# Rental generator set, 200 kVA class

**Who it is for**
- Hire companies that supply building sites, events and emergency power.
- Their sets are moved weekly, stand outdoors, and are run by people who did not install them.

**What it is**
- A diesel generator set in a weatherproof, sound-damped canopy, with its own fuel.

**Output**
- At least 200 kVA at power factor 0.8, 400/230 V, 50 Hz, continuously at 40 °C.
- IEC 60309 sockets: four 32 A single-phase, one 63 A and one 125 A five-pole, each with earth-leakage protection.
- Full output also on customers' single-core cables: M12 lugs for phases and neutral, M10 for earth.

**Running**
- 18 hours at 75% load without refuelling.
- A leaking tank must not soil the ground: containment of 110% of its volume.
- No more than 75 dB(A) at 7 m, doors shut.
- Rain protection IP23; reach distances to ISO 13857.
- Filters, oil and battery serviced without removing canopy panels.

**Transport**
- At most 3.8 m long, 1.45 m wide and 2.6 m high, doors shut.
- At most 4.5 t with full tank.
- Lifted by one crane hook without a spreader, or by forks of 200 x 80 mm at 1.2 m centres.
- Can be dragged from either end.

**Business**
- 400 sets a year.
- Works cost no more than €32,000.
- We are a mid-sized generator builder: machining, fabrication, winding, finishing, assembly and a load-test bay. Foundries, forges, moulders of plastic and rubber, press shops, and electrical and engine suppliers are within reach.

---

## What the hire yard does to it

At 4.5 t the hook carries 44 kN. I double that for a snatched lift, and allow 2 g on loose masses when the set is dropped on its skid. Dragging at a friction of 0.5 takes 22 kN.

The load is 200 kVA x 0.8 = 160 kW. At 75% that is 120 kW, and at about 0.26 L per kWh it burns 31 L/h. Eighteen hours need 560 L above the pick-up.

## Fuel under the machine

A standing tank at one end would be easy to reach. But 600 L in a tank 1.1 m wide and 1.3 m high takes 0.42 m of length. The set is 3.43 m long without it, so it would reach 3.85 m and miss the limit. Its 500 kg, some 1.8 m from the hook, would also move the balance by 0.24 m as it empties.

So the tank lies flat in the skid. Inside it measures 1,004 x 2,461 x 347 mm, or 857 L, filled to 815 L. The pick-up stands 25 mm off the floor and leaves 62 L. The fuel's middle is 150 mm from the hook, so emptying 685 kg moves the balance by only 0.03 m.

The skid itself is the bund. Its 5 mm folded side members and 4 mm basin hold about 1,200 L below the lowest fitting in the rail.

## Engine, alternator and speed

A two-pole alternator at 3,000 rpm would be smaller, but louder. I take four poles at 1,500 rpm and a bought six-cylinder engine of 200 kW. It allows 220 kVA: 176 kW out, 14 kW lost and 6 kW for the fan make 196 kW. The alternator's 190 kW at 157 rad/s are 1,210 N m.

A separate two-bearing alternator needs a coupling and its own alignment. Instead, a cast adaptor bolts to the engine's SAE 3 housing, and three 1.5 mm spring-steel discs drive a rotor with one bearing. The unit stands on four captive rubber mounts, which stop it after 3 mm.

A complete alternator could be bought. I build it here for the cost aim: its barrel, foot and terminal box are sheet work, and we wind coils. The price is that its type tests are ours.

## One way for the air

Air enters at the control end, passes alternator and engine, is pushed through the coolers and leaves by the roof. Blowing it out of the end wall would save the 0.6 m discharge chamber, but would send fan noise out at ear height. The chamber also houses the silencer, away from the foam.

Cooling takes 130 kW into 3.4 m³/s, a rise of about 35 K. The narrowest place, beside the lined inlet baffles, has 0.29 m², so the air moves at 12 m/s. Radiator and charge-air cooler stand side by side, so neither is fed with the other's hot air.

Rain that falls through the roof slots lands on the rear deck and a tray, which keep it out of the bund. Foam 25 mm thick lines baffles, side doors and roof; mineral wool takes its place beside the silencer.

## One hook, and no lifting through the canopy

Lifting by the canopy would need a heavy roof. An arch does it instead: two legs, each bolted to the skid by three M16, and a beam with the eye between two separate roofs.

The beam is a folded S355 channel, 162 wide, 140 deep and 8 thick, with a section modulus of 73,600 mm³ after its bends. Over 940 mm between legs, 44 kN give 10.3 kN m and 140 MPa, or 280 MPa when snatched, against 355.

Two tubes across the floor take the forks. A 114.3 x 6 tube at each end takes the drag chain: 22 kN in the middle of 1,180 mm give 124 MPa.

## Letting strangers connect it

Full load is 318 A. The copper bars are 40 x 5 mm, 1.6 A/mm², with necks of 30 x 5 at 2.1. Customers' cables rise straight through a laminate plate to fixed studs under a clear cover; a steel plate would heat up round single phases.

The six sockets hang on their own 200 A breaker, with a residual-current breaker each. Their panel is wired on the bench, slides in from the front on two guide pins and draws out for repair.

## How 400 a year are made

Most of skid and canopy is laser-cut and folded, which needs no tools of its own. One side door serves all four openings. Folding asks for straight bends, and for small plates welded into the door corners so that the seal has an unbroken seat.

The two air-inlet corners are hollow and rounded. An injection tool 1.4 m long might cost €250,000, or €62 on each of 4,000 mouldings in five years. A rotational mould at some €20,000 adds €5, so the cost aim settles it. The process asks for large radii and an even wall, here 4 mm. The plastic grows in the sun, so there are 5 mm free at each end.

Adaptor and end bracket are sand-cast iron, and the alternator fan is sand-cast aluminium; all are turned on their fits. Exhaust and charge-air pipes are stainless tube, bent over a mandrel.

Engine, coolers, mounts, breakers, sockets, controller, hinges and latches are bought.

## Order of building

1. Weld the tank and join it to the basin while the sides are open; then add side members, decks and beams.
2. Fit tank fittings, mounts and battery.
3. Couple alternator to engine and lower them in together.
4. Add coolers, charge pipes, silencer and exhaust.
5. Lower in the wired cabinet and connect it.
6. Bolt on the arch, then walls, end panel, roofs, the tail pipe's guard and side doors.
7. Fill and load-test.

## Check against the brief

- **200 kVA:** met on rated powers, with 220 kVA. Continuous running at 40 °C is to be tested; the air path's loss is only estimated.
- **18 hours:** met. 753 L at 34 L/h, for 75% of 176 kW, give 22 hours.
- **Containment:** met, about 1,200 L against 943 L.
- **75 dB(A):** to be tested; I estimate 69.
- **IP23:** to be tested.
- **ISO 13857:** met from the ground, not for someone on the roof. The exhaust pipe lies 150 mm below the roof's slots, where 120 is asked, but the hot tail pipe rises only about 20 mm beside the nearest ones, and stands 45 mm out of the roof. So a guard of slotted stainless sheet, 360 mm square, stands on the roof round it. The nearest slot outside the guard is 129 mm from the pipe, and the guard's own slots are 8 mm wide. It ends 2.4 m above the ground, so that it also surrounds the open flap. But its top is open and only 195 mm above the roof, so whoever climbs up to the coolant hatch can reach in; the manual must keep people off the rear roof until the pipe is cold. A warning doesn't close this hazard: before release the guard needs a slotted lid above the open flap, and its back pressure worked out. The exhaust gas will heat that lid too, so the manual's rule must stay.
- **Size:** met, 3,434 x 1,274 x 2,400 mm with the tail pipe's guard, where 3,800 x 1,450 x 2,600 is allowed; the open exhaust flap ends about 20 mm below its edge.
- **Mass:** met, 3,709 kg fuelled, of 4,500.
- **One hook:** the beam holds, 280 MPa snatched against 355; legs, their bolts and the welds have yet to be worked out, then tested along with the hanging level.
- **Forks:** met, openings 288 x 138 mm at 1,230 mm centres take forks of 200 x 80 at 1,200.
- **Dragging:** met, 124 MPa in either bar against 235 for its S235.
- **Dropping at 2 g:** my own load, not the brief's, and not yet shown; mounts, cross beams and battery clamps need their sums.
- **Sockets and lugs:** met, with four 32 A, one 63 A and one 125 A, a residual-current breaker on each, and studs M12 for phases and neutral, M10 for earth.
- **Service:** to be tested. Filters, oil and battery are reached through the side doors, but the battery must be tilted out. The air cleaner clears the door post by about 40 mm, so that its element can be drawn; 100 mm nearer the engine, the post would overlap it by about 60 mm. Two gussets stiffen its long bracket.
- **€32,000:** not costed; a priced parts list with our hours must settle it before release. Our own alternator, the common door and the rotational moulding serve it.

Three trade-offs remain open, and the buyer must be asked about each. A new alternator bearing means lifting the power unit out. All sockets together share 200 A a phase, while their ratings add up to 252 A on the fullest; if that is too little, breaker and feeders must grow. And the socket breaker may trip when large motors start, as its release is set low. I estimate that a hot alternator sustains only 660 A into a short circuit, and such releases may trip 20% late. Set to 600 A, this one might wait for 720 A, and a short would go on heating its cable. It is set to 500 A, so 600 A at worst; that margin must be proved on test.

design.py (build123d, millimetres) builds the pieces and their assembly, and ends with product, the parts list, where each made piece names the folder of its shop programs. Its other words: bodies: what moves as one, the first standing still; joins: how the copies of a body hold; joints: a tree, each at 0 in the pose drawn; stops: copies that meet at the end of a range; loops: pins that close a linkage; couples: gears, screws, belts and cables; order: each copy with the way it comes from, and how far; show: about six seconds of the product at work; along: threaded on before the wire is fixed; yearly: how many are made in a year; spec: the ratings, loads, sizes and flows of such a product; drives: what moves each axis; harnesses: wires and cables with their ends, holds and runs, cut to length; fills: oil, gas, sand, potting or vacuum in a vessel, not drawn. Part 1 of 10:

FILE: design.py
"""Canopied rental diesel generator set, 220 kVA, 400/230 V, 50 Hz, on a bunded skid."""

import math
from functools import cache

from build123d import *


# Main sizes. x runs across, y from the control end to the radiator end, z up.
LENGTH, HALF = 3420, 595
DECK, EAVE, TOP = 690, 2075, 2205
END_Y, END_HALF, TAPER_Y = 25, 532, 510  # both ends of the canopy narrow
BAY_HALF = 405  # between the corner posts
POST_Y = 1560  # step posts, arch and lifting eye
WALL_Z, WALL_HALF = (DECK + EAVE) / 2, (EAVE - DECK) / 2
TAPER = math.degrees(math.atan2(HALF - END_HALF, TAPER_Y - END_Y))
SHEET = 2  # canopy and cabinet
FOLD = 2 * SHEET  # outside radius of its bends
TAPPED_T = 5  # strips and tabs that are welded to it to take an M5 thread
CLEAR = {4: 4.5, 5: 5.5, 6: 6.6, 8: 9, 10: 11, 12: 13.5, 16: 17.5}
PITCH = {4: 0.7, 5: 0.8, 6: 1, 8: 1.25, 10: 1.5, 12: 1.75, 16: 2}
TAP_DRILL = {4: 3.3, 5: 4.2, 6: 5, 8: 6.8, 10: 8.5, 12: 10.2, 16: 14}
CLINCH, STANDOFF_D, RIVET_HOLE = 10.5, 7.1, 4.9  # holes for a self-clinching nut M8, a clinch standoff M4 and a blind rivet 4.8
SHOULDER_D, SHOULDER_L, SHOULDER_THREAD = 12, 5, 16  # bolts under which a hot piece slides
X, Y, Z = Vector(1, 0, 0), Vector(0, 1, 0), Vector(0, 0, 1)
BOTH = (1, -1)

# Skid
SKID_T, NOSE_T, NOSE_R, BASIN_T = 5, 8, 10, 4
RAIL_X, SHOULDER_LOW, SHOULDER_HIGH = 545, 470, 530
RAIL_IN, WALL_IN = RAIL_X - SKID_T, HALF - SKID_T
NOSE_W, KNEE_Z, TOE_Y = 85, 300, 295
DECK_LIP, FRONT_DECK, REAR_DECK = 46, 420, 465
BASIN_Y = 380
DRAG_D, DRAG_T, DRAG_Y, DRAG_Z = 114.3, 6, 160, 315
FORK_W, FORK_H, FORK_T, FORK_TOP, FORK_YS = 300, 150, 6, 160, (895, 2125)
COLLAR_W, COLLAR_H, COLLAR_OUT = 370, 222, 30
BEAM_W, BEAM_LOW, BEAM_TOP, BEAM_T = 140, 550, 640, 6
ALTERNATOR_BEAM, ENGINE_BEAM, COOLER_BEAM = 800, 2150, 2705
PAD, PAD_T, MOUNT_X, MOUNT_D, MOUNT_H = 110, 20, 330, 100, 60
MOUNT_T, MOUNT_TRAVEL, MOUNT_BOSS, MOUNT_BOSS_H = 4, 3, 60, 13  # each mount's cup stops it after 3 mm in every direction: 9 mm at the fan, which has 12
COUPLING_YS, SELECTOR_Y, COUPLING_Z, NIPPLE_D = (1262, 1520), 1365, 578, 20.5
COUPLING_GUARD_H, COUPLING_GUARD_TOP = 30, SHOULDER_HIGH - 3  # 15 under the return coupling's cap, and 32 under its mate
COUPLING_GUARD_T, ISOLATOR_BRACKET_T, TRAY_BOSS, TRAY_BOLT = 6, 6, (20, 18), 12
DRAIN_YS, DRAIN_Z, BUND_VENT = (2255, 2345), 635, (2990, 600)
EARTH_BOSS, EARTH_BOSS_D, EARTH_BOSS_H = (2890, 40), 30, 14
G_HALF, G_PITCH = 20.96, 1.814  # G1/2 pipe thread
FUEL_HOSE, BARB_D, BARB_BORE, BARB_L = 16, 10, 8, 20
BARB_RIDGE, BARB_RIDGES = 12.4, (7, 14)  # push-lock tails
VALVE_HALF, VALVE_DEEP, VALVE_TOP, VALVE_BACK_PORTS, VALVE_TOP_PORTS = 60, 75, 18, (-45, -15, 15, 45), [(s * 30, -60) for s in (-1, 1)]
BATTERY, BATTERY_X, TRAY_Z = (175, 353, 190), -440, 560  # case L5
BATTERY_Y, POST, CLAMP_STUD = (ENGINE_BEAM + COOLER_BEAM) / 2, (BATTERY[0] / 2 - 24, 140, BATTERY[2] - 18), (32, 0, 15)
POST_PLUS, POST_MINUS = 19.5, 17.9

# Fuel tank, about the middle of its floor
TANK_HALF, TANK_END, TANK_H, TANK_T = 505, 1240, 350, 3
BEARER_H, TANK_BAY, LID_RIB, TANK_STAY_W, TANK_STAY_X = 30, 410, (60, 30), 40, 170  # a bearer under each baffle and each rib
PLUG_WELD, PLUG_WELDS = (40, 12), [((k - 3.5) * 120, bay * TANK_BAY) for k in range(8) for bay in (-2, 0, 2)]  # slots through which the lid is welded tight to its ribs
TANK_Z = FORK_TOP + BASIN_T + BEARER_H
FILLER, FILLER_D, FILLER_BORE, FILLER_H = (440, -680), 76, 66, 260
FILLER_PITCH, FILLER_THREAD, FILLER_RELIEF = 2, 20, (5, 73)  # M76 x 2
PICK_UP, RETURN, VENT, SENDER = (390, -570), (350, -110), (-450, -420), (-450, -600)
BOSS_D, BOSS_H, SENDER_DIP, LEAK_DIP = 40, 15, 350, 520
HATCH, HATCH_D, HATCH_BORE, HATCH_BOLTS = (-300, -620), 200, 130, (168, 6, 30)
HATCH_RING_T, HATCH_GASKET_T, HATCH_SQUEEZE, HATCH_T = 12, 3, 0.6, 4

# Side walls, about the middle of the step post: x outward, y along, z up
POST_HALF, OPENING, OPENING_HALF = 131, 1005, 591
REBATE, LIP, KEEPER, FLANGE = 34.5, 20, 36, 42
WALL_BOLT_X, RAIL_BOLTS, PANEL_BOLT, WELL_BOLT = -22, (-900, -300, 300, 900), 1150, 70
WALL_KINK, WALL_END = LENGTH - TAPER_Y - POST_Y, LENGTH - END_Y - POST_Y
STEP_W, STEP_H, STEP_DEEP, STEP_ZS = 170, 200, 100, (-397, -19, 359)
STEP_CUT, STEP_RIVETS = (136, 176), [(y * 77, z * 80) for y in BOTH for z in BOTH]
END_BOLTS_X, END_BOLTS_Z, END_BOLT_IN = (-300, 0, 300), (-550, 0, 550), 22
END_OPENING, END_STRIP_W = (710, 1290), 26  # for washing the cores and draining the silencer
END_HATCH_SCREWS = [(s * (END_OPENING[0] + END_STRIP_W) / 2, z) for s in BOTH for z in END_BOLTS_Z]

# Red corners, about their outer front edge
CORNER_WALL, CORNER_DEEP, CORNER_R, SLEEVE_D, SLEEVE_THREAD = 4, 85, 8, 16, 16
SLEEVE_HOLE, GROWTH_SLOT, GROWTH_GAP = SLEEVE_D + 5, (CLEAR[5], 11), 5  # the plastic grows 3 mm each way in the sun
SLOTS, SLOT_PITCH, SLOT_FROM, SLOT_TO, SLOT_H, SLOT_R, SLOT_MOUTH, SLOT_DEEP = 7, 182, 54, 437, 84, 36, 13, 48
HOLDER_AT, HOLDER_D, HOLDER_H, HOLDER_FLOOR = 20, 42, 48, 31
RIVET_NUTS = {5: dict(hole=7, head=(10, 1), deep=12, thread=5.5), 6: dict(hole=9, head=(13, 1.5), deep=13.5, thread=6.5)}  # as set
MESH_FROM, MESH_TO, MESH_T, MESH_CELL = 94, 484, 1.5, (44, 30)
MESH_SCREWS = [(s, k * SLOT_PITCH / 2) for s, middle in ((130, -1), (420, 1)) for k in (-5, middle, 5)]
MESH_X, BAFFLE_Y = -REBATE - RIVET_NUTS[5]["head"][1], END_Y + CORNER_DEEP + RIVET_NUTS[5]["head"][1]
BAFFLE_SCREWS = [(455, WALL_Z + k * SLOT_PITCH / 2) for k in (-5, -1, 1, 5)]

# Doors, about the middle of their free edge: x outward, y toward the hinges
DOOR_T, DOOR_LIP, DOOR_GAP, SEAL_T = 30, 18, 4, 7
DOOR_SEAM, DOOR_RELIEF, PUNCH_ROOM = 0.5, 5, DOOR_T + 11  # at the corners of a door
SIDE_DOOR = (OPENING - POST_HALF - 2 * DOOR_GAP, 2 * (OPENING_HALF - DOOR_GAP))
CONTROL_DOOR, CONTROL_DOOR_Z = (774, 485), 1812.5
POWER_DOOR, POWER_DOOR_Z = (449, 866), 1128
END_DOOR_EDGE = 374
WINDOW, WINDOW_AT, WINDOW_R, GASKET_W = (435, 212), (438, 72), 85, 24
SIDE_HINGE = dict(axis=(12, 2), knuckle=22, high=108, leaf=(100, 58), foot=(0, 9, 37), screws=[(-32, 16), (-32, -16), (-76, 0)], bolts=38)
END_HINGE = dict(axis=(10, 13), knuckle=18, high=80, leaf=(62, 80), foot=(-REBATE, 4, 26), screws=[(-24, 24), (-24, -24), (-50, 0)], bolts=27)
SIDE_HINGE_Z, CONTROL_HINGE_Z, POWER_HINGE_Z, LEAF_T, HINGE_SEAT = 423, 141, 290, 5, 6
SIDE_LATCH = dict(start=32, size=(115, 105), ends=(6, 6))
END_LATCH = dict(start=54, size=(122, 54), ends=(4, 26))
HINGES, LATCHES = {"Side": SIDE_HINGE, "End": END_HINGE}, {"Side": SIDE_LATCH, "End": END_LATCH}
LATCH_RIM, LATCH_PIVOT, LATCH_LEVER, LATCH_SWING, HOOK_TIP = 8, (-6, 20), 66, 35, 22
PEG_FROM_EDGE, PEG_BALL, PEG_OUT = 516, 18, 33
BUFFER_D, BUFFER_H = 26, 34

# Roof and arch
WELL_HALF, LINING, CAP_SCREWS = 120, 25, [(s * 500, 38) for s in BOTH]
LININGS = {"Baffle": (575, 1310), "Rear": (270, 1370), "End": (700, 1270), "Roof": (405, 1040)}
STIFFENER_W, STIFFENER_CROWN = 86, 50
OUTLET_SLOT, OUTLET_PITCH, OUTLET_COLUMNS, OUTLET_ROWS = (20, 76), (24, 86), 43, {1: 3, -1: 2}
GRILLE_BAR, TAIL_ROW = (4, 40), 132  # bars on edge between the rows carry a person; the tail pipe's row is wider
COOLANT_HATCH, COOLANT_BORE, COOLANT_SCREWS = 180, 120, (150, 4, 45)
COOLANT_RING_T, COOLANT_GASKET_T, COOLANT_SQUEEZE = 6, 4, 1.2
ARCH_T, ARCH_HALF, ARCH_X, ARCH_BEAM_H, ARCH_LOW, ARCH_FOOT_T = 6, 105, 470, 140, 650, 10
ARCH_BOLTS = [(y - POST_Y, 630) for y in (1250, 1425, 1749)]
ARCH_BEAM_T, ARCH_BEAM_HALF, ARCH_RIB_X = 8, ARCH_HALF - 4 * ARCH_T, 90
EYE_T, EYE_W, EYE_H, EYE_HOLE = 20, 260, 128, 64

# Cabinet
CABINET_HALF, CABINET_BACK, PANEL_Y = BAY_HALF - SHEET, 380, 108
CABINET_IN, FRAME_Y = CABINET_HALF - SHEET, END_Y + REBATE
DIVIDER_X, SHELF_Z, CABINET_TOP = -90, 1560, EAVE - SHEET
CABINET_FEET, CABINET_BOLTS = (205, 325), [(s * (CABINET_HALF - 22), y) for s in BOTH for y in (230, 305)]
BAFFLE_END, BAFFLE_HALF = 700, 660
SHORT_LUG, LONG_LUG = 13, 60
# Both panels of the socket compartment lap a welded-in frame, and squeeze its sponge gasket by a third; the socket panel, which comes out for service, has step screws as stops
SOCKET_BAY, SOCKET_RIM, PANEL_GASKET_T, PANEL_SQUEEZE, PANEL_STEP_D, PANEL_THREAD = (-CABINET_IN, DIVIDER_X - SHEET), 17, 6, 2, 6.5, 8
PANEL_GAP, PANEL_HOLE, PANEL_SCREW_XS = PANEL_GASKET_T - PANEL_SQUEEZE, PANEL_STEP_D + 0.5, [x + s * 9 for x, s in zip(SOCKET_BAY, BOTH)]
PANEL_STEP = SHEET + PANEL_GAP
SOCKET_OPENING, STOP_OPENING, STOP_PANEL_T = (SOCKET_BAY[0] + SOCKET_RIM, SOCKET_BAY[1] - SOCKET_RIM, DECK + SOCKET_RIM, 1472), (36, 40), 5
SOCKET_DRAIN, SOCKET_DRAIN_D = (-248, 140), 6  # through the deck, for condensate
SOCKET_PANEL_SCREWS = [(x, z) for x in PANEL_SCREW_XS for z in (714, 940, 1170, 1320, 1465)]
PANEL_SEAM, STOP_SCREW_Z, CHASSIS_SCREWS = 1483, 1506, [(-248, z) for z in (722, 1458)]  # the stop button has a panel of its own, above the sockets'
STOP_PANEL_SCREWS = [(x, STOP_SCREW_Z) for x in (-341, PANEL_SCREW_XS[1])]
LID_SCREWS = [(s * (CABINET_IN - SHORT_LUG), y) for s in BOTH for y in (200, 340)]
FASCIA_HALF, FASCIA_POST, FASCIA_FLANGE = 350, 75, 25  # both pans pass through the control door's opening
FASCIA_Z, FASCIA_COVER_Z = (1773, CABINET_TOP - 4), (SHELF_Z + 6, 1771)
FASCIA_SCREWS, FASCIA_COVER_SCREWS = ([(s * (FASCIA_HALF - 12), z) for s in BOTH for z in zs] for zs in ((1830, 2020), (1610, 1730)))
SOCKET_BACKING = (-382, -115, 736, 1148)
# IEC 60309 sockets: flange, reach of the mouth, plug shroud outside and inside, pin circle, poles, pin, depth, key, lid
SOCKETS = {32: dict(flange=(100, 108), reach=40, shroud=(57.3, 49.7), circle=25, poles=3, pin=6, deep=45, key=5.9, lid=72),
           63: dict(flange=(112, 130), reach=48, shroud=(69.5, 61.5), circle=36.5, poles=5, pin=8, deep=67, key=6, lid=94),
           125: dict(flange=(118, 132), reach=52, shroud=(81.5, 72.5), circle=42.5, poles=5, pin=10, deep=71, key=6, lid=96)}
SOCKET_PLACES = [(32, x, z) for z in (1091, 957) for x in (-323, -174)] + [(125, -323, 802), (63, -174, 802)]
SOCKET_TILT, SOCKET_FLANGE, SOCKET_CLEAR, RING_D = 20, 6, 17, 120
FLAP_W, FLAP_H, FLAP_X, FLAP_ZS, FLAP_SCREW = 236, 104, -264, (1389, 1248), 107
MODULE, RAIL_BACK = 17.8, 55  # DIN rail 35 x 7.5, its back behind the panel's face
RAIL_STANDOFF = RAIL_BACK - SHEET - 1
BREAKER_CUTOUT = (196, 92)  # with a window's frame off, it bares the terminal screws and passes a breaker
BREAKER_ROWS = ((2, 2, 2, 2), (6, 4))  # modules
PANEL_STOP, FASCIA_STOP, KEY_SWITCH, GAUGE, CONTROLLER = (-146, 1512), (-66, 1933), (-66, 1880), (-152, 1844), (62, 1884)
CONTROLLER_SIZE, CONTROLLER_BODY, CONTROLLER_SCREWS = (204, 176), (174, 156), [(s * 95, k * 68) for s in BOTH for k in BOTH]
# Power section
PLATE_Y, PLATE_T, PLATE_X, PLATE_Z = 300, 5, (-40, 355), (756, 1520)
SHIELD_SPLIT = 938  # the terminal cover ends here, and the shield begins
PLATE_SCREWS = [(x, z) for x in (DIVIDER_X + LONG_LUG, CABINET_IN - LONG_LUG) for z in (SHIELD_SPLIT, 1490)]
MCCB, MCCB_SIZE, POLE_PITCH, MCCB_PAD = (200, 1300), (140, 255, 110), 45, 113.5
TOGGLE_TRAVEL, OPERATOR, OPERATOR_FOOT, OPERATOR_SCREWS = 30, (130, 150, 85), 8, [(s * 55, k * 62) for s in BOTH for k in BOTH]
TOGGLE_KNOB, TOGGLE_OUT = 16, 16
OPERATOR_FORK, OPERATOR_FORK_Z, OPERATOR_FLAG_X, OPERATOR_PLUG = (40, 42), (TOGGLE_OUT - 6, TOGGLE_OUT + 6), 16, (30, 40)
BAR_W, BAR_T, BAR_NECK, BAR_PITCH, BAR_OUT = 40, 5, 30, 90, 40
BAR_XS = [MCCB[0] + k * BAR_PITCH for k in (-2, -1, 0, 1)]  # N, L1, L2, L3
BAR_END, BAR_STUDS, INSULATOR_Z, CT_Z, EARTH_Z = 870, (20, 60), 990, 1060, 775
LOAD_EARTH, TOROID, TOROID_D, TOROID_BORE, TOROID_L = (338, 885), (-13, 845), 46, 22, 26
PRESS_STUDS, STUD_HEADS, STUD_BITE = {10: 25, 12: 35}, {10: (20, 3), 12: (24, 4)}, 0.08  # lengths; heads, across and high; the neck's interference
# The load cables rise straight to their studs. Each has a round hole of its own, which passes no hand and lies 170 below the bars; ISO 13857 asks 120.
LOAD_Y, ENTRY_T, ENTRY_X, ENTRY_HALF = PLATE_Y - BAR_OUT - BAR_T - 7, 8, (-30, 358), 48
ENTRY_HOLES = [*((x, 38) for x in BAR_XS), (LOAD_EARTH[0], 26)]
CABLE_ENTRY, ENTRY_SCREWS = (-6, 354, LOAD_Y - 24, LOAD_Y + 24), [(x + BAR_PITCH / 2, LOAD_Y + s * (ENTRY_HALF - 10)) for x in BAR_XS[::2] for s in BOTH]
SHIELD_OUT, SHIELD_T, SHIELD_OPENING, SHIELD_LAP = MCCB_SIZE[2] + 5, 3, (PLATE_X[0] - 3, PLATE_X[1] + 3, 733, PLATE_Z[1] + 3), 19
SHIELD_POSTS = {s: [(x, SHIELD_SPLIT + s * 20) for x, _ in PLATE_SCREWS[::2]] for s in BOTH}  # 1: the shield, -1: the terminal cover
SHIELD_SCREWS = {s: [(x, z + s * 10) for x in (0, 315)] for s, z in zip((-1, 1), SHIELD_OPENING[2:])}
SHIELD_NOTCH_X, SHIELD_NOTCH_ZS = PLATE_X[1] - 7, (MCCB[1] + OPERATOR_PLUG[0], 1505)  # for the leads of the operator and the door switch
FEEDER_BREAKER, FEEDER_BREAKER_SIZE, FEEDER_POLE_PITCH, BRIDGE_OUT = (15, 1200), (105, 161, 86), 35, 70
GLAND_XS, GLAND_Z, NEUTRAL_IN, TAP_Z, NEUTRAL_TAP = (BAR_XS[0], 145, 200, 255), 1514, 1380, 1020, 1342
CABLE_LUGS, PALM_T, FEEDER_TILT = {35: (12, 19, 37), 70: (16, 23, 44), 120: (20, 30, 51)}, 4, 30  # by mm2: barrel across, palm across, length from the hole
# Wiring
CONTROL_GLANDS, CONTROL_GLAND_Z = {"tank": (20, -320), "engine": (25, -216), "sensing": (20, -100)}, SHELF_Z + 80  # size and x
STOP_GROMMET, LOOM_GROMMET, EARTH_GROMMET, FEEDER_GROMMET, GROMMET, BIG_GROMMET = (-150, 220), (372, 220), (275, 735), (258, NEUTRAL_TAP + 8), 40, 80
CHASSIS_Z, CHASSIS_BACK, CHASSIS_FLANGE, CHASSIS_WINDOW = (SOCKET_OPENING[2] + 3, SOCKET_OPENING[3] - 2), CABINET_BACK - 6, 16, (180, 170)
WING_X, WING_Z, WING_H, WING_FRONT = (SOCKET_OPENING[0] + 2, SOCKET_OPENING[1] - 2), 1220, 40, 170
GUIDE_PINS, GUIDE_PIN_D, GUIDE_PIN, GUIDE_GROMMET = [(x, 1170) for x in (-345, -148)], 12.5, (-6, 26), 20  # on the cabinet's back; they carry the chassis' rear
FEEDER_XS, FEEDER_ZS, FEEDER_BLOCK, FEEDER_DEEP = [FLAP_X + k * 27 for k in (-1.5, -0.5, 0.5, 1.5)], (1375, 1400, 1425, 1450, 1314, 1280), (1245, 1464), 50  # L3, L2, L1, N; a level for each breaker
FEEDER_STUDS = [(FLAP_X + s * 68, z) for s in BOTH for z in (1270, 1448)]
FEEDER_D, FEEDER_PITCH, FEEDER_OUT = 13.2, 16, BAR_OUT + 44
FEEDER_INLETS = [FEEDER_GROMMET[1] + x - FLAP_X for x in FEEDER_XS]  # L3, N, L2, L1
CLEAT_X, CLEAT_W, CLEAT_POST, CLEAT_SCREWS = BAR_XS[0] + BAR_PITCH / 2, 15, 70, (930, 948)
ANCHOR_Y, ANCHOR_Z = LOAD_Y - 16, DECK + 18
LOOM_PILLAR, BACK_LOOM_Z, STARTER_POST, STARTER_POST_X = 100, 1760, (365, 148), -138
PE_BAR, PE_WAYS, PE_STUD = (-246, EARTH_GROMMET[1]), dict(feeder=60, right=38, small=16, panel=-4, large=-34, left=-58), 85
BRAID_ZS, BRAID_Y, DOOR_SWITCH, PANEL_BOND = {"Power door": 1490, "Control door": 1610}, 80, (234, 1515), (-248, 880)
FASCIA_BOND, WALL_BOND_Y, BEAM_BOND = (-250, 220, 1900), 940, (495, ALTERNATOR_BEAM + 30)
LEAK_PROBE, ISOLATOR, ISOLATOR_STUD, ISOLATOR_BACK = (-480, 400), (-470, ENGINE_BEAM, 850), 16, -44

# Engine and alternator, about the middle of the flywheel housing's face
SAE_Y, FOOT_DROP = 1330, 280
SHAFT_Z = BEAM_TOP + PAD_T + MOUNT_H + FOOT_DROP
SAE_BORE, SAE_FLANGE, SAE_BOLTS = 409.6, 456, (428.6, 12, 15)  # SAE housing 3; bolts: circle, count, first angle
DISC_D, DISC_FLOOR, DISC_T, DISCS, DISC_BOLTS, HUB_BOLTS = 352.4, 39.6, 1.5, 3, (333.4, 8, 22.5), (120, 8, 0)  # SAE flywheel 11.5
HUB_FACE = DISC_FLOOR - DISCS * DISC_T
BARREL_D, BARREL_T, BARREL = 500, 6, (-790, -170)
RING_OUT, RING_T, RING_BOLTS, FLANGE_T, SPIGOT_L = 556, 15, (530, 8, 22.5), 14, 5
# The barrel is bored after welding. Warmed, it takes the core through a wider pilot bore and down to a shoulder; the dowels are then reamed through both.
BARREL_BORE, BARREL_PILOT, BARREL_SHOULDER, SHOULDER_W, CORE_LEAD_IN = BARREL_D - 2 * BARREL_T, BARREL_D - 2 * BARREL_T + 1, BARREL_D - 2 * BARREL_T - 4, 8, 5
DIODE_HATCH_Y, DIODE_HATCH, DIODE_COVER_W, DIODE_COVER_END, DIODE_COVER_SCREW = -724, (40, 80), 90, 26, 23  # degrees and mm
LEAD_WINDOW, LEAD_WINDOW_R, LEAD_Y, LUG_Y, LUG_T, DOWEL = (58, 60), 15, -690, -460, 12, (12, 20)  # the window in degrees and mm
STATOR_D, STATOR_BORE, CORE, STATOR_SLOTS, STATOR_SLOT, OVERHANG, AIR_GAP = 454, 300, (-650, -270), 48, (34, 10.6), 75, 2
# Class H insulation of aramid paper: a liner in each slot, which stands out at both ends, a separator between its two layers, a wedge under its mouth, a sheet on each end of the core, and a wrap on each pole
SLOT_LINER, SLOT_WEDGE, LINER_OUT, END_SHEET, POLE_WRAP, WRAP_OUT = 0.3, 1.5, 8, 0.5, 0.5, 2.5
# Cooling air, 0.45 m3/s for 14 kW: 0.053 m2 at the inlets, 0.027 past the core, 0.046 in the fan's eye and 0.045 at the outlet take 550 Pa of the fan.
STATOR_DUCTS, DUCT_ANGLE, INLET_WINDOW, INLET_RIB, INLET_SLOT, INLET_WEB = 12, 24.5, (166, 224), 22, 12, 3
END_TURNS_R, SLOT_FLOOR, AUXILIARY_SLOT, AUXILIARY_ENDS = STATOR_BORE / 2 + 57, STATOR_BORE / 2 + 2 + STATOR_SLOT[0], (3.3, STATOR_SLOT[1]), (2.5, 21)
POLE_W, SHOE_W, SHOE_UNDER, COIL_FOOT, COIL_BUILD = 100, 162, 118, 80, 27  # the build takes in the wrap
WEDGE_L, WEDGE_WALL = 50, 5
CORE_SEAT, HUB_SEAT, EXCITER_SEAT, BEARING, BEARING_Y = 90, 75, 60, (50, 110, 27), -910  # bearing 6310
FAN_SEAT, RECTIFIER_SEAT, SHAFT_COLLAR = 80, 70, 100
SHRINK, BEARING_FIT, KEY_FIT = 0.08, 0.012, 0.03  # interference of the shrunk seats, the bearing's inner ring, and the keys in their P9 seats
# The crankshaft locates the rotor, so the bearing's outer ring slides in its seat: a wave washer preloads it, and an O-ring keeps it from creeping.
BEARING_PLAY, BEARING_FLOAT, WAVE_WASHER, O_RING, O_RING_GROOVE = 0.02, 3, (97, 109, 1), (109, 3), (114.8, 4)
HUB_D, HUB_FLANGE, HUB_PILOT, HUB_L, HUB_TAPPED = 116, 150, (88, 8), 90, 24
DAMPER_D, DAMPER_CIRCLE, DAMPER_ANGLES, DAMPER_T = 8, 276, (-21, -7, 7, 21), 3
RECTIFIER_Y, RECTIFIER_D, RECTIFIER_FLAT, BRIDGE = -745, 150, 48, (72, 42, 30)  # between the exciter and the stator's end turns, in line with the hatch
RECTIFIER_HUB = (RECTIFIER_Y - BRIDGE[1] / 2, RECTIFIER_Y + BRIDGE[1] / 2)
EXCITER_D, EXCITER_BORE, EXCITER = 290, 182, (-845, -800)
# A closed impeller: radial blades from r 95 to 226 raise 620 Pa at 1,500 rpm. Its cover ring runs in a turned land of the adaptor, which leaves 0.004 m2 for air to slip back.
ROTOR_FAN_D, ROTOR_FAN, FAN_BLADES, FAN_BLADE = 460, (-160, -95), 13, (95, 226)
BLADE_EDGE, FAN_RING_D, FAN_EYE, FAN_RING_T, FAN_RING_GAP = ROTOR_FAN[0] + 8, 473, 270, 3, 2.5
FAN_LAND = (FAN_RING_D / 2 + FAN_RING_GAP, BLADE_EDGE + 6)  # its radius, and where it ends
# Circlips DIN 471, by their seat: groove and its width, thickness, back, lug, gap, plier holes, grams; the face that each holds, and on which side of it
CIRCLIPS = {BEARING[0]: dict(groove=47, wide=2.15, t=2, back=5, lug=(5, 6.5), gap=6.2, eye=2.5, grams=9.8, y=BEARING_Y, side=-1),
            FAN_SEAT: dict(groove=76.5, wide=2.65, t=2.5, back=7.4, lug=(6, 8.6), gap=9.3, eye=3, grams=28, y=ROTOR_FAN[1], side=1)}
# Parallel keys DIN 6885 A: seat, width, height, depth in the shaft and in the hub, length, middle
KEYS = {"Exciter": dict(seat=EXCITER_SEAT, w=18, h=11, shaft=7, hub=4.4, length=36, y=sum(EXCITER) / 2),
        "Core": dict(seat=CORE_SEAT, w=25, h=14, shaft=9, hub=5.4, length=180, y=sum(CORE) / 2),
        "Fan": dict(seat=FAN_SEAT, w=22, h=14, shaft=9, hub=5.4, length=56, y=sum(ROTOR_FAN) / 2),
        "Hub": dict(seat=HUB_SEAT, w=20, h=12, shaft=7.5, hub=4.9, length=80, y=HUB_FACE - HUB_L / 2)}
BOX_HALF, BOX_Y, BOX_TOP = 170, -560, 450
BOX_GASKET, BOX_SQUEEZE = (12, 6), 2  # sponge in the lid, which the walls' edges press: the fan draws no air through the box
# In the terminal box, about its middle
BOARD_HALF, BOARD_Y, BOARD_TOP, BOARD_T, BOARD_BRACKET_T = 156, (-95, 160), 370, 12, 6
BOARD_BOLTS = [(s * (BOARD_HALF - 12), sum(BOARD_Y) / 2 + k * 105) for s in BOTH for k in BOTH]
# Each output stud is pressed into its link: head, link, lug and nut clamp metal to metal (27 kN on 310 mm2). The head lies in a hole of the board, and keeps the link from turning.
LINK_XS, LINK_FACE, LINK_LOW, LINK_STUD, LINK_BOLT = (-99, -33, 33, 99), -110, 315, -60, -15  # N, U, V, W
BOX_GLAND_Z, SENSE_GLAND, FIELD_HOLE = 385, (-142, 420), (125, 95)
REGULATOR, REGULATOR_Y, PCB_T, PCB_OUT, PCB_HOLE = (160, 100), 102, 2, 10, 4.3
BOBBIN_D, BOBBIN_H, BOBBIN_THREAD = 12, 15, 7  # the regulator's rubber mounts
# A board's connectors: x, y, turn, and the net on each pin
REGULATOR_TERMINALS = {"J1": (0, -42, 0, ["N", "U", "V", "W"]), "J2": (-72, 4, 270, ["N", "U_SENSE", "V_SENSE", "W_SENSE"]), "J3": (72, -7, 90, ["X1", "X2", "F+", "F-"])}
RELAY_BOARD, RELAY_BOARD_AT = (200, 120), (-190, 1860)
RELAY_PLUGS = {"J1": (-26, -48, 0, ["GND", "BATTERY+", "ECU+", "GND", "RUN", "START", "CAN_H", "CAN_L"]), "J2": (-72, -48, 0, ["LEVEL", "GND", "LEAK", "GND"]),
               "J3": (24, -48, 0, ["KEYED+", "STOP_LOOP"]), "J4": (64, -48, 0, ["SAFE", "DOOR", "TRIP", "GND", "MOTOR+", "GND", "CLOSE"]),
               "J5": (-40, 48, 0, ["LEVEL", "GND", "KEYED+", "CONTROL+", "KEYED+", "STOP_LOOP", "SAFE"]),
               "J6": (56, 48, 0, ["KEYED+", "GND", "SAFE", "RUN_CALL", "START_CALL", "DOOR", "TRIP_CALL", "LEAK", "CAN_H", "CAN_L", "CLOSE"])}
BLOCK_HALF, BLOCK, ENGINE_FRONT = 165, (130, 990), 1020
FOOT_BOLTS = [(y, z) for y in (-32, 32) for z in (-80, 0)]
FAN_Z, FAN_D, FAN_Y, FAN_BOLTS = 340, 710, 1225, (60, 4, 45)
CHARGER = (240, 220)
CRANK_PULLEY, FAN_PULLEY, CHARGER_PULLEY, FAN_BELT, CHARGER_BELT = 170, 160, 70, (1090, 1118), (1064, 1080)
SPIN = -Y  # anticlockwise, seen from the flywheel: the belts leave the crank's pulley slack on the +x side
BELT_T, IDLER_D, IDLER, TENSIONER = 4.5, 70, (55, 180), (70, 260)  # the idler presses on the back of the fan belt's slack run
CHARGER_HEADING, CHARGER_TAKE_UP, CHARGER_EAR, CHARGER_EAR_T = math.degrees(math.atan2(CHARGER[1], CHARGER[0])), 8, 85, 14  # the charger slides so far each way along its belt
TURBO_X, TURBO_Z, TURBO_INLET, TURBO_OUTLET, TURBINE_STUD = 250, 500, 330, 660, 25
GUARD_PILLAR, HEAD_HALF, HEAD_TOP = 120, 128, 460
HEAT_GUARD, HEAT_GUARD_SIDE, HEAT_GUARD_TOP, HEAT_GUARD_NOTCH = (190, 900), TURBO_X + 125, TURBO_Z + 125, (490, 440)  # the notch clears the compressor
HEAD_POSTS, JACKET_POSTS = [(107, y) for y in (530, 840)], [(y, 298) for y in (235, 755)]
BELT_GUARD_Y, BELT_GUARD_LOW, BELT_GUARD_TOP = ENGINE_FRONT + GUARD_PILLAR, -140, 445
BELT_GUARDS = {1: dict(corners=[(165, BELT_GUARD_LOW), (325, 130), (325, 300), (130, BELT_GUARD_TOP)], posts=[(140, -95), (150, 370), (275, 120)]),
               -1: dict(corners=[(-150, BELT_GUARD_LOW), (-150, BELT_GUARD_TOP)], posts=[(-122, -110), (-122, 150), (-122, 400)])}
FUEL_IN, FUEL_OUT, SUMP_DRAIN, ENGINE_EARTH = (-195, 520, -30), (-195, 690, -30), (200, 470, -365), (935, -75)
DRAIN_PUMP, DRAIN_PUMP_BORE, DRAIN_PUMP_H, DRAIN_PUMP_STROKE = (SUMP_DRAIN[0], SUMP_DRAIN[1] - 30, -390), 38, 205, 140  # 0.16 litres a stroke
STARTER_STUD, SOLENOID_END, CHARGER_STUD, CHARGER_BACK = (-232, 62), BLOCK[0] + 178, (0, 25), CHARGER_BELT[0] - 178
ECU_SOCKET, START_TAB, LOOM_EARTH, LOOM_BOSS = (-192, 250, 290), (STARTER_STUD[0] + 52, SOLENOID_END - 8, STARTER_STUD[1]), (370, 60), (-135, 80, 215)
TERMINAL_50 = (STARTER_STUD[0] + 12, STARTER_STUD[1] - 15)
OIL_FILTER, FUEL_FILTER = (96, 170), (76, 150)
CLEANER_D, CLEANER_Y, CLEANER_X = 280, -120, (-300, 90)  # its element is drawn out past the door post
CLEANER_BOLTS, HOUSING_BOLTS, HOUSING_TOP = [(x, CLEANER_Y) for x in (-60, 40)], [(x, 85) for x in (-50, 30)], 240

# Cooling and exhaust
COOLER_HALF, COOLER_DEEP, COOLER_SPLIT, CORE_HALF, HEADER_H = 445, 130, -165, 440, 110
COOLER_Z = SHAFT_Z + FAN_Z
COOLER_FACE, PORT_Z = COOLER_BEAM - COOLER_DEEP / 2, CORE_HALF + HEADER_H / 2
SHROUD_DEEP, GUARD_DEEP, GUARD_HALF, COOLER_FLANGE, COOLER_POST_T = 80, 70, 405, 40, 6
# Cooling air, 3.4 m3/s for 130 kW: 0.30 m2 in the inlet meshes, 0.29 beside the baffles, 0.39 in the guards and 0.37 in the roof take 400 Pa of the fan.
GUARD_T, GUARD_SLOT, GUARD_PITCH, GUARD_COLUMNS = 3, 8, 12, ((6, 50), (68, 170), (176, 278), (284, 388))  # no finger passes a slot
GUARD_SIDE_ROWS, HUB_HOLE = 4, 104
GUARD_RIB, GUARD_RIB_X = (6, 20), 56
SHROUD_BOLTS = [(s * (COOLER_HALF + 27), z) for s in BOTH for z in (-380, 0, 380)]
COOLER_STAY, COOLER_STAY_TOP, COOLER_STAY_FOOT = (30, 8), (COOLER_HALF + 28, 60), 3025  # section; the bolt in the post; y of the bolt in the deck
GUARD_BOLTS = [(GUARD_HALF + 20, s * 300) for s in BOTH]
GUARD_NUTS = [(s * x, z) for x, z in GUARD_BOLTS for s in BOTH]
BULKHEAD_BACK, EDGE_GAP, EDGE_GRIP, EDGE_SQUEEZE, STIFFENER_Z = COOLER_BEAM + COOLER_DEEP / 2 + SHEET, 8, 10, 1.5, 1840
BULKHEAD_HALF, BULKHEAD_TOP, BULKHEAD_SIDE = HALF - SHEET - EDGE_GAP, TOP - SHEET - EDGE_GAP, (DECK + 8, EAVE - 8)
BULKHEAD_SLOPE = [(RAIL_IN, BULKHEAD_SIDE[1]), (END_HALF - 8, BULKHEAD_TOP)]  # the roof's flanges come down past it
RAIN_TRAY_HALF, RAIN_TRAY_DEEP, RAIN_TRAY_RIM = RAIL_X + SKID_T, 210, 25
RAIN_TRAY_FEET, RAIN_TRAY_SCREWS = ([(x, v) for x in (-380, 0, 380)] for v in (RAIN_TRAY_DEEP - 14, RAIN_TRAY_RIM - 10))
BOTTLE, BOTTLE_AT, BOTTLE_EAR, BOTTLE_PORT, FILLER_TOP, OVERFLOW_Z = (200, 100, 160), (-340, 2000), 6, -55, 190, 172
BOTTLE_BOLTS = [(s * (BOTTLE[0] / 2 + 16), 40) for s in BOTH]
EXHAUST_D, EXHAUST_T, EXHAUST_X, EXHAUST_Z, EXHAUST_BEND = 101.6, 3.6, TURBO_X, 2000, 155
PIPE_FLANGE, PIPE_FLANGE_T, PIPE_BOLTS, PIPE_GASKET, BELLOWS = 170, 10, (140, 4, 45), 2, 210
BELLOWS_CUFF, BELLOWS_PITCH, RISER_Y = 25, 10, 2410  # 16 folds: 8 mm of growth along and 6 across are 1.3 mm a fold
SILENCER_D, SILENCER_HALF, SILENCER_Y, SILENCER_Z, STUB_TOP, TAIL_TOP = 360, 430, 3120, 910, 270, TOP + 45
# The tail pipe's guard takes in every roof slot within 120 mm of the pipe. Its feet stand on the wide webs of the pipe's row.
TAIL_GUARD, TAIL_GUARD_HALF, TAIL_GUARD_TOP, TAIL_GUARD_FEET = (-240, SILENCER_Y), 180, 2400, [(s * 192, k * 40) for s in BOTH for k in BOTH]
SILENCER_PLATE, ABSORBER_HALF, SILENCER_DRAIN, SILENCER_DRAIN_D = 3, 150, (0, 20 - SILENCER_D / 2), 18
LINER_D, LINER_T, LINER_HALF, LINER_SLOT, LINER_ROWS, LINER_SLOTS = 130, 1.5, ABSORBER_HALF + 8, (46, 8), [k * 56 for k in range(-2, 3)], 12
STAY_Z, STAY_HALF = 1700, EXHAUST_X + 80
RADIATOR_DRAIN, COOLER_WALL = (340, -PORT_Z - 30), 3
HANGER_T, HANGER_OUT, HANGER_BOLTS, U_BOLT_HALF = 4, 45, [(s * 65, -32) for s in BOTH], EXHAUST_D / 2 + 4
SADDLE_X, PIPE_MOUTH, WELD_BACK = 340, 80, 3  # both pipes end above the liner, and leave its mouths free
CHARGE_T, CHARGE_BEND, CHARGE_GAP, HOSE_BEND, INTAKE_BORE = 3, 120, 10, 100, 100
HOT_GROWTH, HOT_RISE = 8, 12  # room for the exhaust to grow, along the silencer and upward
SADDLE_BOLTS = [(s * (SADDLE_X + 34), k * 50) for s in BOTH for k in BOTH]
CHARGE_D, CHARGE_X, HOSE_BORE, HOSE_GRIP, SPIGOT, LAGGING_D = 76, -305, 56, 1, 40, 142
BEAD_WIRE, BEAD_BACK = 1.6, 3
BEAD_R = (CHARGE_D + BEAD_WIRE + 0.2) / 2
HUMP_GAP, PIPE_STAY_T, PIPE_STAY_W = 50, 5, 50  # each charge pipe is stayed to the engine, and a hump hose at the cooler takes their movement
HOT_STAY_Y, HOT_STAY_BOLTS = BLOCK[1] - 10, [(x, 490) for x in (-88, -52)]  # about the engine
# 2 bar of boost push each pipe's end along y with 910 N. The hot pipe's brace and the cold pipe's stay take that in their own planes: 1.6 and 2.1 kN on a bolt M10.
BRACE_X, BRACE_BOLTS, BRACE_KNEE, BRACE_TOP, BRACE_LEG = -200, [(y, 478) for y in (690, 915)], 515, 90, 45
COLD_STAY_T, COLD_STAY_BOLTS, STAY_EDGE, STAY_BOSS, STAY_THREAD = 6, [(1066, z) for z in (0, 250)], 18, 28, 18
COLD_STAY_X = CHARGE_X + CHARGE_D / 2 + COLD_STAY_T
EXHAUST_PATH = [(EXHAUST_X, y, z) for y, z in ((SAE_Y + TURBO_OUTLET + BELLOWS + 2 * PIPE_GASKET, SHAFT_Z + TURBO_Z), (RISER_Y, SHAFT_Z + TURBO_Z), (RISER_Y, EXHAUST_Z),
                                               (SILENCER_Y, EXHAUST_Z), (SILENCER_Y, SILENCER_Z + STUB_TOP + PIPE_GASKET))]
# Each path runs from the mouth of one spigot to the mouth of the other.
HOT_PATH = [(TURBO_X, 1760, 1650), (TURBO_X, 1760, COOLER_Z + PORT_Z), (CHARGE_X, 2100, COOLER_Z + PORT_Z), (CHARGE_X, COOLER_FACE - SPIGOT, COOLER_Z + PORT_Z)]
COLD_PATH = [(CHARGE_X, COOLER_FACE - SPIGOT, COOLER_Z - PORT_Z), (CHARGE_X, 2340, COOLER_Z - PORT_Z), (CHARGE_X, 2340, 1400), (CHARGE_X, 2080, 1400)]
CHARGE_PIPES = {"Hot": (HOT_PATH, (CHARGE_GAP, HUMP_GAP)), "Cold": (COLD_PATH, (HUMP_GAP, CHARGE_GAP))}
TOP_HOSE = [(60, 2305, 1580), (60, 2305, COOLER_Z + PORT_Z), (60, COOLER_FACE - SPIGOT, COOLER_Z + PORT_Z)]
BOTTOM_HOSE = [(225, 2290, 990), (225, 2290, COOLER_Z - PORT_Z), (225, COOLER_FACE - SPIGOT, COOLER_Z - PORT_Z)]
INTAKE_HOSE = [(x, SAE_Y + y, SHAFT_Z + TURBO_Z) for x, y in ((CLEANER_X[1] + SPIGOT, CLEANER_Y), (TURBO_X, CLEANER_Y), (TURBO_X, TURBO_INLET))]


# Sketches and features that the pieces share. A sketch across X is drawn in (y, z), across Y in (x, z), across Z in (x, y).

CUT = Mode.SUBTRACT


def outline(*points):
    """A face through (u, v) points; (u, v, radius) rounds that corner."""
    spots, corners, edges = [Vector(*p[:2]) for p in points], [], []
    for k, (point, spot) in enumerate(zip(points, spots)):
        if len(point) < 3 or not point[2]:
            corners.append([spot])
            continue
        back, on = ((spots[(k + step) % len(spots)] - spot).normalized() for step in (-1, 1))
        half, r = math.acos(back.dot(on)) / 2, point[2]
        corners.append([spot + back * (r / math.tan(half)), spot + (back + on).normalized() * (r / math.sin(half) - r), spot + on * (r / math.tan(half))])
    for here, following in zip(corners, corners[1:] + corners[:1]):
        if len(here) == 3:
            edges.append(Edge.make_three_point_arc(*here))
        if (following[0] - here[-1]).length > 1e-6:
            edges.append(Edge.make_line(here[-1], following[0]))
    return [Face(Wire(edges))]


def bent(points, t, r=None):
    """The section of a folded sheet, inside radius r. The points run along one face; the metal lies to their left."""
    spots, r = [Vector(*p) for p in points], r or (t if t < 6 else math.ceil(1.2 * t))
    lefts = [Z.cross((b - a).normalized()) for a, b in zip(spots, spots[1:])]
    near, far = [], []
    for spot, a, b in zip(spots, lefts[:1] + lefts, lefts + lefts[-1:]):
        turn, other = a.cross(b).Z, spot + (a + b) * (t / (1 + a.dot(b)))
        radii = (0, 0) if abs(turn) < 1e-9 else (r + t, r) if turn > 0 else (r, r + t)
        near.append((spot.X, spot.Y, radii[0]))
        far.append((other.X, other.Y, radii[1]))
    return outline(*near, *reversed(far))


def rect(u0, u1, v0, v1, r=0):
    return outline((u0, v0, r), (u1, v0, r), (u1, v1, r), (u0, v1, r))


def rects(w, h, centres=((0, 0),), r=0):
    return [face for u, v in centres for face in rect(u - w / 2, u + w / 2, v - h / 2, v + h / 2, r)]


def discs(d, centres=((0, 0),)):
    return [Face(Wire.make_circle(d / 2, Plane((u, v, 0)))) for u, v in centres]


def polar(r, angle):
    return r * math.cos(math.radians(angle)), r * math.sin(math.radians(angle))


def circle_of(d, count, start=0, centre=(0, 0)):
    return [(centre[0] + u, centre[1] + v) for u, v in (polar(d / 2, start + 360 * k / count) for k in range(count))]


def hexagon(flats, centre=(0, 0)):
    return outline(*circle_of(flats / math.cos(math.pi / 6), 6, 0, centre))


def sector(r0, r1, half):
    """A part of a ring, so many degrees to each side of u."""
    inner, outer = ([polar(r, k * half) for k in (-1, 0, 1)] for r in (r0, r1))
    return [Face(Wire([Edge.make_line(inner[0], outer[0]), Edge.make_three_point_arc(*outer), Edge.make_line(outer[2], inner[2]), Edge.make_three_point_arc(*inner[::-1])]))]


def curved_slot(r, width, half):
    """A slot with round ends along a circle, so many degrees to each side of u."""
    inner, outer = ([polar(r + s * width / 2, k * half) for k in (-1, 0, 1)] for s in (-1, 1))
    tip = lambda s: Vector(polar(r, s * half)) + Vector(polar(width / 2, s * (half + 90)))
    return [Face(Wire([Edge.make_three_point_arc(*points) for points in ((inner[0], tip(-1), outer[0]), outer, (outer[2], tip(1), inner[2]), inner[::-1])]))]


def around(sketch, count, start=0):
    return [face.rotate(Axis.Z, start + 360 * k / count) for k in range(count) for face in sketch]


def pad(sketch, axis, start, end, mode=Mode.ADD, at=Location(), draft=0):
    """Extrudes a sketch along X, Y or Z from start to end; at places the feature."""
    plane = Plane.YZ if axis == X else Plane.XZ if axis == Y else Plane.XY
    place = at * Pos(axis * start) * plane.location
    faces, way = [face.moved(place) for face in sketch], way_in(at, axis) * math.copysign(1, end - start)
    if draft:
        faces = [face if face.normal_at().dot(way) > 0 else -face for face in faces]
    extrude(faces, amount=abs(end - start), dir=way, taper=draft, mode=mode)


def block(x0, x1, y0, y1, z0, z1, mode=Mode.ADD, at=Location()):
    pad(rect(x0, x1, y0, y1), Z, z0, z1, mode, at)


def holes(d, centres, axis, start, end, at=Location()):
    pad(discs(d, centres), axis, start, end, CUT, at)


def blind_threads(d, centres, axis, start, end, at=Location()):
    """Tapped from start to end, and drilled three pitches further."""
    holes(d, centres, axis, start, end, at)
    holes(TAP_DRILL[d], centres, axis, end, end + math.copysign(3 * PITCH[d], end - start), at)


def barb(root, way):
    """The tail for a push-lock hose of 10 bore. The hose's braid tightens behind the ridges, and holds 16 bar without a clip."""
    place, r = Plane(root, z_dir=way).location, BARB_D / 2
    with BuildPart(mode=Mode.PRIVATE) as tail:
        turned([(0, 0), (r, 0), *(point for z in BARB_RIDGES for point in ((r, z), (BARB_RIDGE / 2, z), (r, z + 6))), (0, BARB_L)])
    add(place * tail.part)
    holes(BARB_BORE, [(0, 0)], Z, -8, BARB_L, place)


def spigot_bead(mouth, way):
    """The bead behind which a clip holds its hose on a charge air spigot: a ramp from the mouth, and a square back."""
    r, high = CHARGE_D / 2, CHARGE_D / 2 + BEAD_WIRE
    section = outline((r - 1, 0), (r, 0), (high, -BEAD_BACK), (high, -BEAD_BACK - BEAD_WIRE), (r - 1, -BEAD_BACK - BEAD_WIRE))[0]
    revolve(section.moved(Plane(mouth, x_dir=X, z_dir=X.cross(way)).location), Axis(mouth, way))


def turned(profile, axis=Z, centre=(0, 0, 0), mode=Mode.ADD):
    """Revolves (radius, height) points about an axis through centre."""
    radial = Y if axis == X else X
    plane = Plane(centre, x_dir=radial, z_dir=radial.cross(axis))
    revolve(outline(*profile)[0].moved(plane.location), Axis(centre, axis), mode=mode)


def piped(points, outside, inside, radius, mode=Mode.ADD):
    """Sweeps a tube along straights joined by bends of one radius."""
    with BuildLine(mode=Mode.PRIVATE) as path:
        FilletPolyline(*points, radius=radius) if len(points) > 2 else Line(*points)
    plane = Plane(points[0], z_dir=Vector(points[1]) - Vector(points[0]))
    sweep(Face(Wire.make_circle(outside / 2, plane), [Wire.make_circle(inside / 2, plane)] if inside else []), path.wire(), mode=mode)


def sharp_edges(solid):
    normals = {}
    for face in solid.faces():
        for edge in face.edges():
            normals.setdefault(edge, []).append(face.normal_at(edge @ 0.5))
    return [edge for edge, pair in normals.items() if pair[0].dot(pair[-1]) < 0.9]


def point_in(frame, point):
    return (frame * Pos(Vector(point))).position


def way_in(frame, way):
    return point_in(frame, way) - frame.position


def spot(centre, way, level):
    """The point of a sketch across way, at that level of its axis."""
    u, v = centre
    return Vector(level, u, v) if way.X else Vector(u, level, v) if way.Y else Vector(u, v, level)


# Standard parts: the head bears on z = 0 and the shank points down; nuts stand on z = 0.

HEX = {4: (7, 2.8, 3.2), 5: (8, 3.5, 4.7), 6: (10, 4, 5.2), 8: (13, 5.3, 6.8), 10: (16, 6.4, 8.4), 12: (18, 7.5, 10.8), 16: (24, 10, 14.8)}  # flats, head, nut
DOME = {4: (7.6, 2.2, 2.5), 5: (9.5, 2.75, 3), 6: (10.5, 3.3, 4), 8: (14, 4.4, 5)}  # across, high, socket
FLANGED = {6: (14.2, 1.1, 6.6), 8: (18, 1.2, 8.1)}  # across, edge, head
NYLON_LOCKED, METAL_LOCKED = {4: 5, 5: 6.2, 6: 7, 8: 9.2, 10: 11.4, 16: 19.6}, {8: 8, 10: 10}  # heights of lock nuts
PLAIN, CONICAL = {16: (17, 30, 3)}, {10: (10.5, 23, 2.5), 12: (13, 29, 3)}  # washers ISO 7089 and DIN 6796: bore, across, thick


@cache
def make_bolt(d, length):
    with BuildPart() as bolt:
        pad(hexagon(HEX[d][0]), Z, 0, HEX[d][1])
        pad(discs(d), Z, -length, 0)
    return bolt.part


@cache
def make_flange_bolt(d, length):
    across, edge, high = FLANGED[d]
    with BuildPart() as bolt:
        turned([(0, -length), (d / 2, -length), (d / 2, 0), (across / 2, 0), (across / 2, edge), (0.75 * d, 2 * edge), (0, 2 * edge)])
        pad(hexagon(HEX[d][0]), Z, 1, high)
    return bolt.part


@cache
def make_shoulder_bolt():
    with BuildPart() as bolt:
        add(make_flange_bolt(8, SHOULDER_L + SHOULDER_THREAD))
        pad(discs(SHOULDER_D), Z, -SHOULDER_L, 0)
    return bolt.part


@cache
def make_disc_screw():
    with BuildPart() as screw:  # DIN 6912 M10 x 20
        turned([(0, -20), (5, -20), (5, 0), (8, 0), (8, 6.5, 1), (0, 6.5)])
        pad(hexagon(8), Z, 2.5, 6.5, CUT)
    return screw.part

@cache
def make_blind_rivet(grip):
    """As set, with the stump of its mandrel."""
    with BuildPart() as rivet:
        turned([(0, 0.6), (1.5, 0.6), (1.5, 2), (5.05, 2, 1.3), (5.05, 0), (2.4, 0), (2.4, -grip), (3.5, -grip, 0.6), (3.5, -grip - 2.5), (2.6, -grip - 4.8), (2.2, -grip - 6.7, 1), (0, -grip - 6.7)])
    return rivet.part


@cache
def make_screw(d, length):
    across, high, socket = DOME[d]
    with BuildPart() as screw:
        turned([(0, -length), (d / 2, -length), (d / 2, 0), (across / 2, 0), (across / 2, high, 0.8 * high), (0, high)])
        pad(hexagon(socket), Z, 0.4 * high, high, CUT)
    return screw.part


@cache
def make_nut(d):
    with BuildPart() as nut:
        pad(hexagon(HEX[d][0]), Z, 0, HEX[d][2])
        holes(d, [(0, 0)], Z, 0, HEX[d][2])
    return nut.part


@cache
def make_lock_nut(d, high):
    flats, _, body = HEX[d]
    with BuildPart() as nut:
        pad(hexagon(flats), Z, 0, body)
        turned([(0, body), (0.47 * flats, body), (0.4 * flats, high), (0, high)])
        holes(d, [(0, 0)], Z, 0, high)
    return nut.part


@cache
def make_flange_nut():
    with BuildPart() as nut:
        turned([(0, 0), (8.95, 0), (8.95, 1.2), (6, 2.5), (0, 2.5)])
        pad(hexagon(13), Z, 1, 8)
        holes(8, [(0, 0)], Z, 0, 8)
    return nut.part


@cache
def make_clinch_nut():
    with BuildPart() as nut:
        turned([(4, -1.4), (CLINCH / 2, -1.4), (CLINCH / 2, 0), (6.35, 0), (6.35, 5.5), (4, 5.5)])
    return nut.part


@cache
def make_washer(bore, across, t):
    with BuildPart() as washer:
        turned([(bore / 2, 0), (across / 2, 0), (across / 2, t), (bore / 2, t)])
    return washer.part


@cache
def make_washer_nut(d):
    """With its captive conical washer pressed flat."""
    with BuildPart() as nut:
        add(make_washer(*CONICAL[d]))
        add(make_nut(d).moved(Pos(0, 0, CONICAL[d][2])))
    return nut.part


@cache
def make_washer_bolt(d, length):
    """With its captive conical washer pressed flat."""
    with BuildPart() as bolt:
        add(make_washer(*CONICAL[d]))
        add(make_bolt(d, length).moved(Pos(0, 0, CONICAL[d][2])))
    return bolt.part


@cache
def make_press_stud(d):
    """Its head bears on the back of a bar or link."""
    length, (across, high), neck = PRESS_STUDS[d], STUD_HEADS[d], (CLEAR[d] + STUD_BITE) / 2
    with BuildPart() as stud:
        turned([(0, -high), (across / 2, -high, 1), (across / 2, 0), (neck, 0), (neck, BAR_T - 1), (d / 2, BAR_T - 0.5), (d / 2, length - 1), (d / 2 - 1, length), (0, length)])
    return stud.part


@cache
def make_clinch_stud():
    with BuildPart() as stud:  # its head sinks flush into the sheet's back
        turned([(0, -SHEET), (3, -SHEET), (3, 15.4), (2.4, 16), (0, 16)])
    return stud.part


@cache
def make_clinch_standoff():
    with BuildPart() as standoff:
        pad(discs(STANDOFF_D), Z, 0, SHEET + PCB_OUT)
        holes(4, [(0, 0)], Z, 0, SHEET + PCB_OUT)
    return standoff.part


@cache
def make_rivet_nut(d):
    size = RIVET_NUTS[d]
    (head, high), r, low = size["head"], size["hole"] / 2, -size["deep"]
    with BuildPart() as nut:
        turned([(d / 2, low), (r, low), (r, 0), (head / 2, 0), (head / 2, high), (d / 2 + 0.4, high), (d / 2 + 0.4, low + size["thread"]), (d / 2, low + size["thread"])])
    return nut.part


@cache
def make_set_screw(d, length):
    with BuildPart() as screw:
        turned([(0, -length), (0.4 * d, -length), (d / 2, 0.1 * d - length), (d / 2, 0), (0, 0)])
        pad(hexagon(d / 2), Z, -0.65 * d, 0, CUT)
    return screw.part


@cache
def make_dowel(d, length):
    with BuildPart() as pin:
        pad(discs(d), Z, 0, length)
        chamfer(pin.edges().filter_by(GeomType.CIRCLE), 0.1 * d)
    return pin.part


STUD_FLANGE = 1


@cache
def make_weld_stud(d, length):
    with BuildPart() as stud:
        pad(discs(d + 1.5), Z, 0, STUD_FLANGE)
        pad(discs(d), Z, 0, length)
    return stud.part


@cache
def make_pillar(d, flats, length, stud):
    """A hexagon standoff on z = 0, with its stud below and a tapped hole on top."""
    with BuildPart() as pillar:
        pad(hexagon(flats), Z, 0, length)
        pad(discs(d), Z, -stud, 0)
        holes(d, [(0, 0)], Z, max(length - 2.5 * d, 2), length)
    return pillar.part


CLIP_WALL, CLIP_LEGS, CLIP_REACH = 2.8, 2.2, 8


def clip_centre(d):
    return -d / 2 - CLIP_REACH - CLIP_WALL / 2, 0, d / 2 + CLIP_WALL
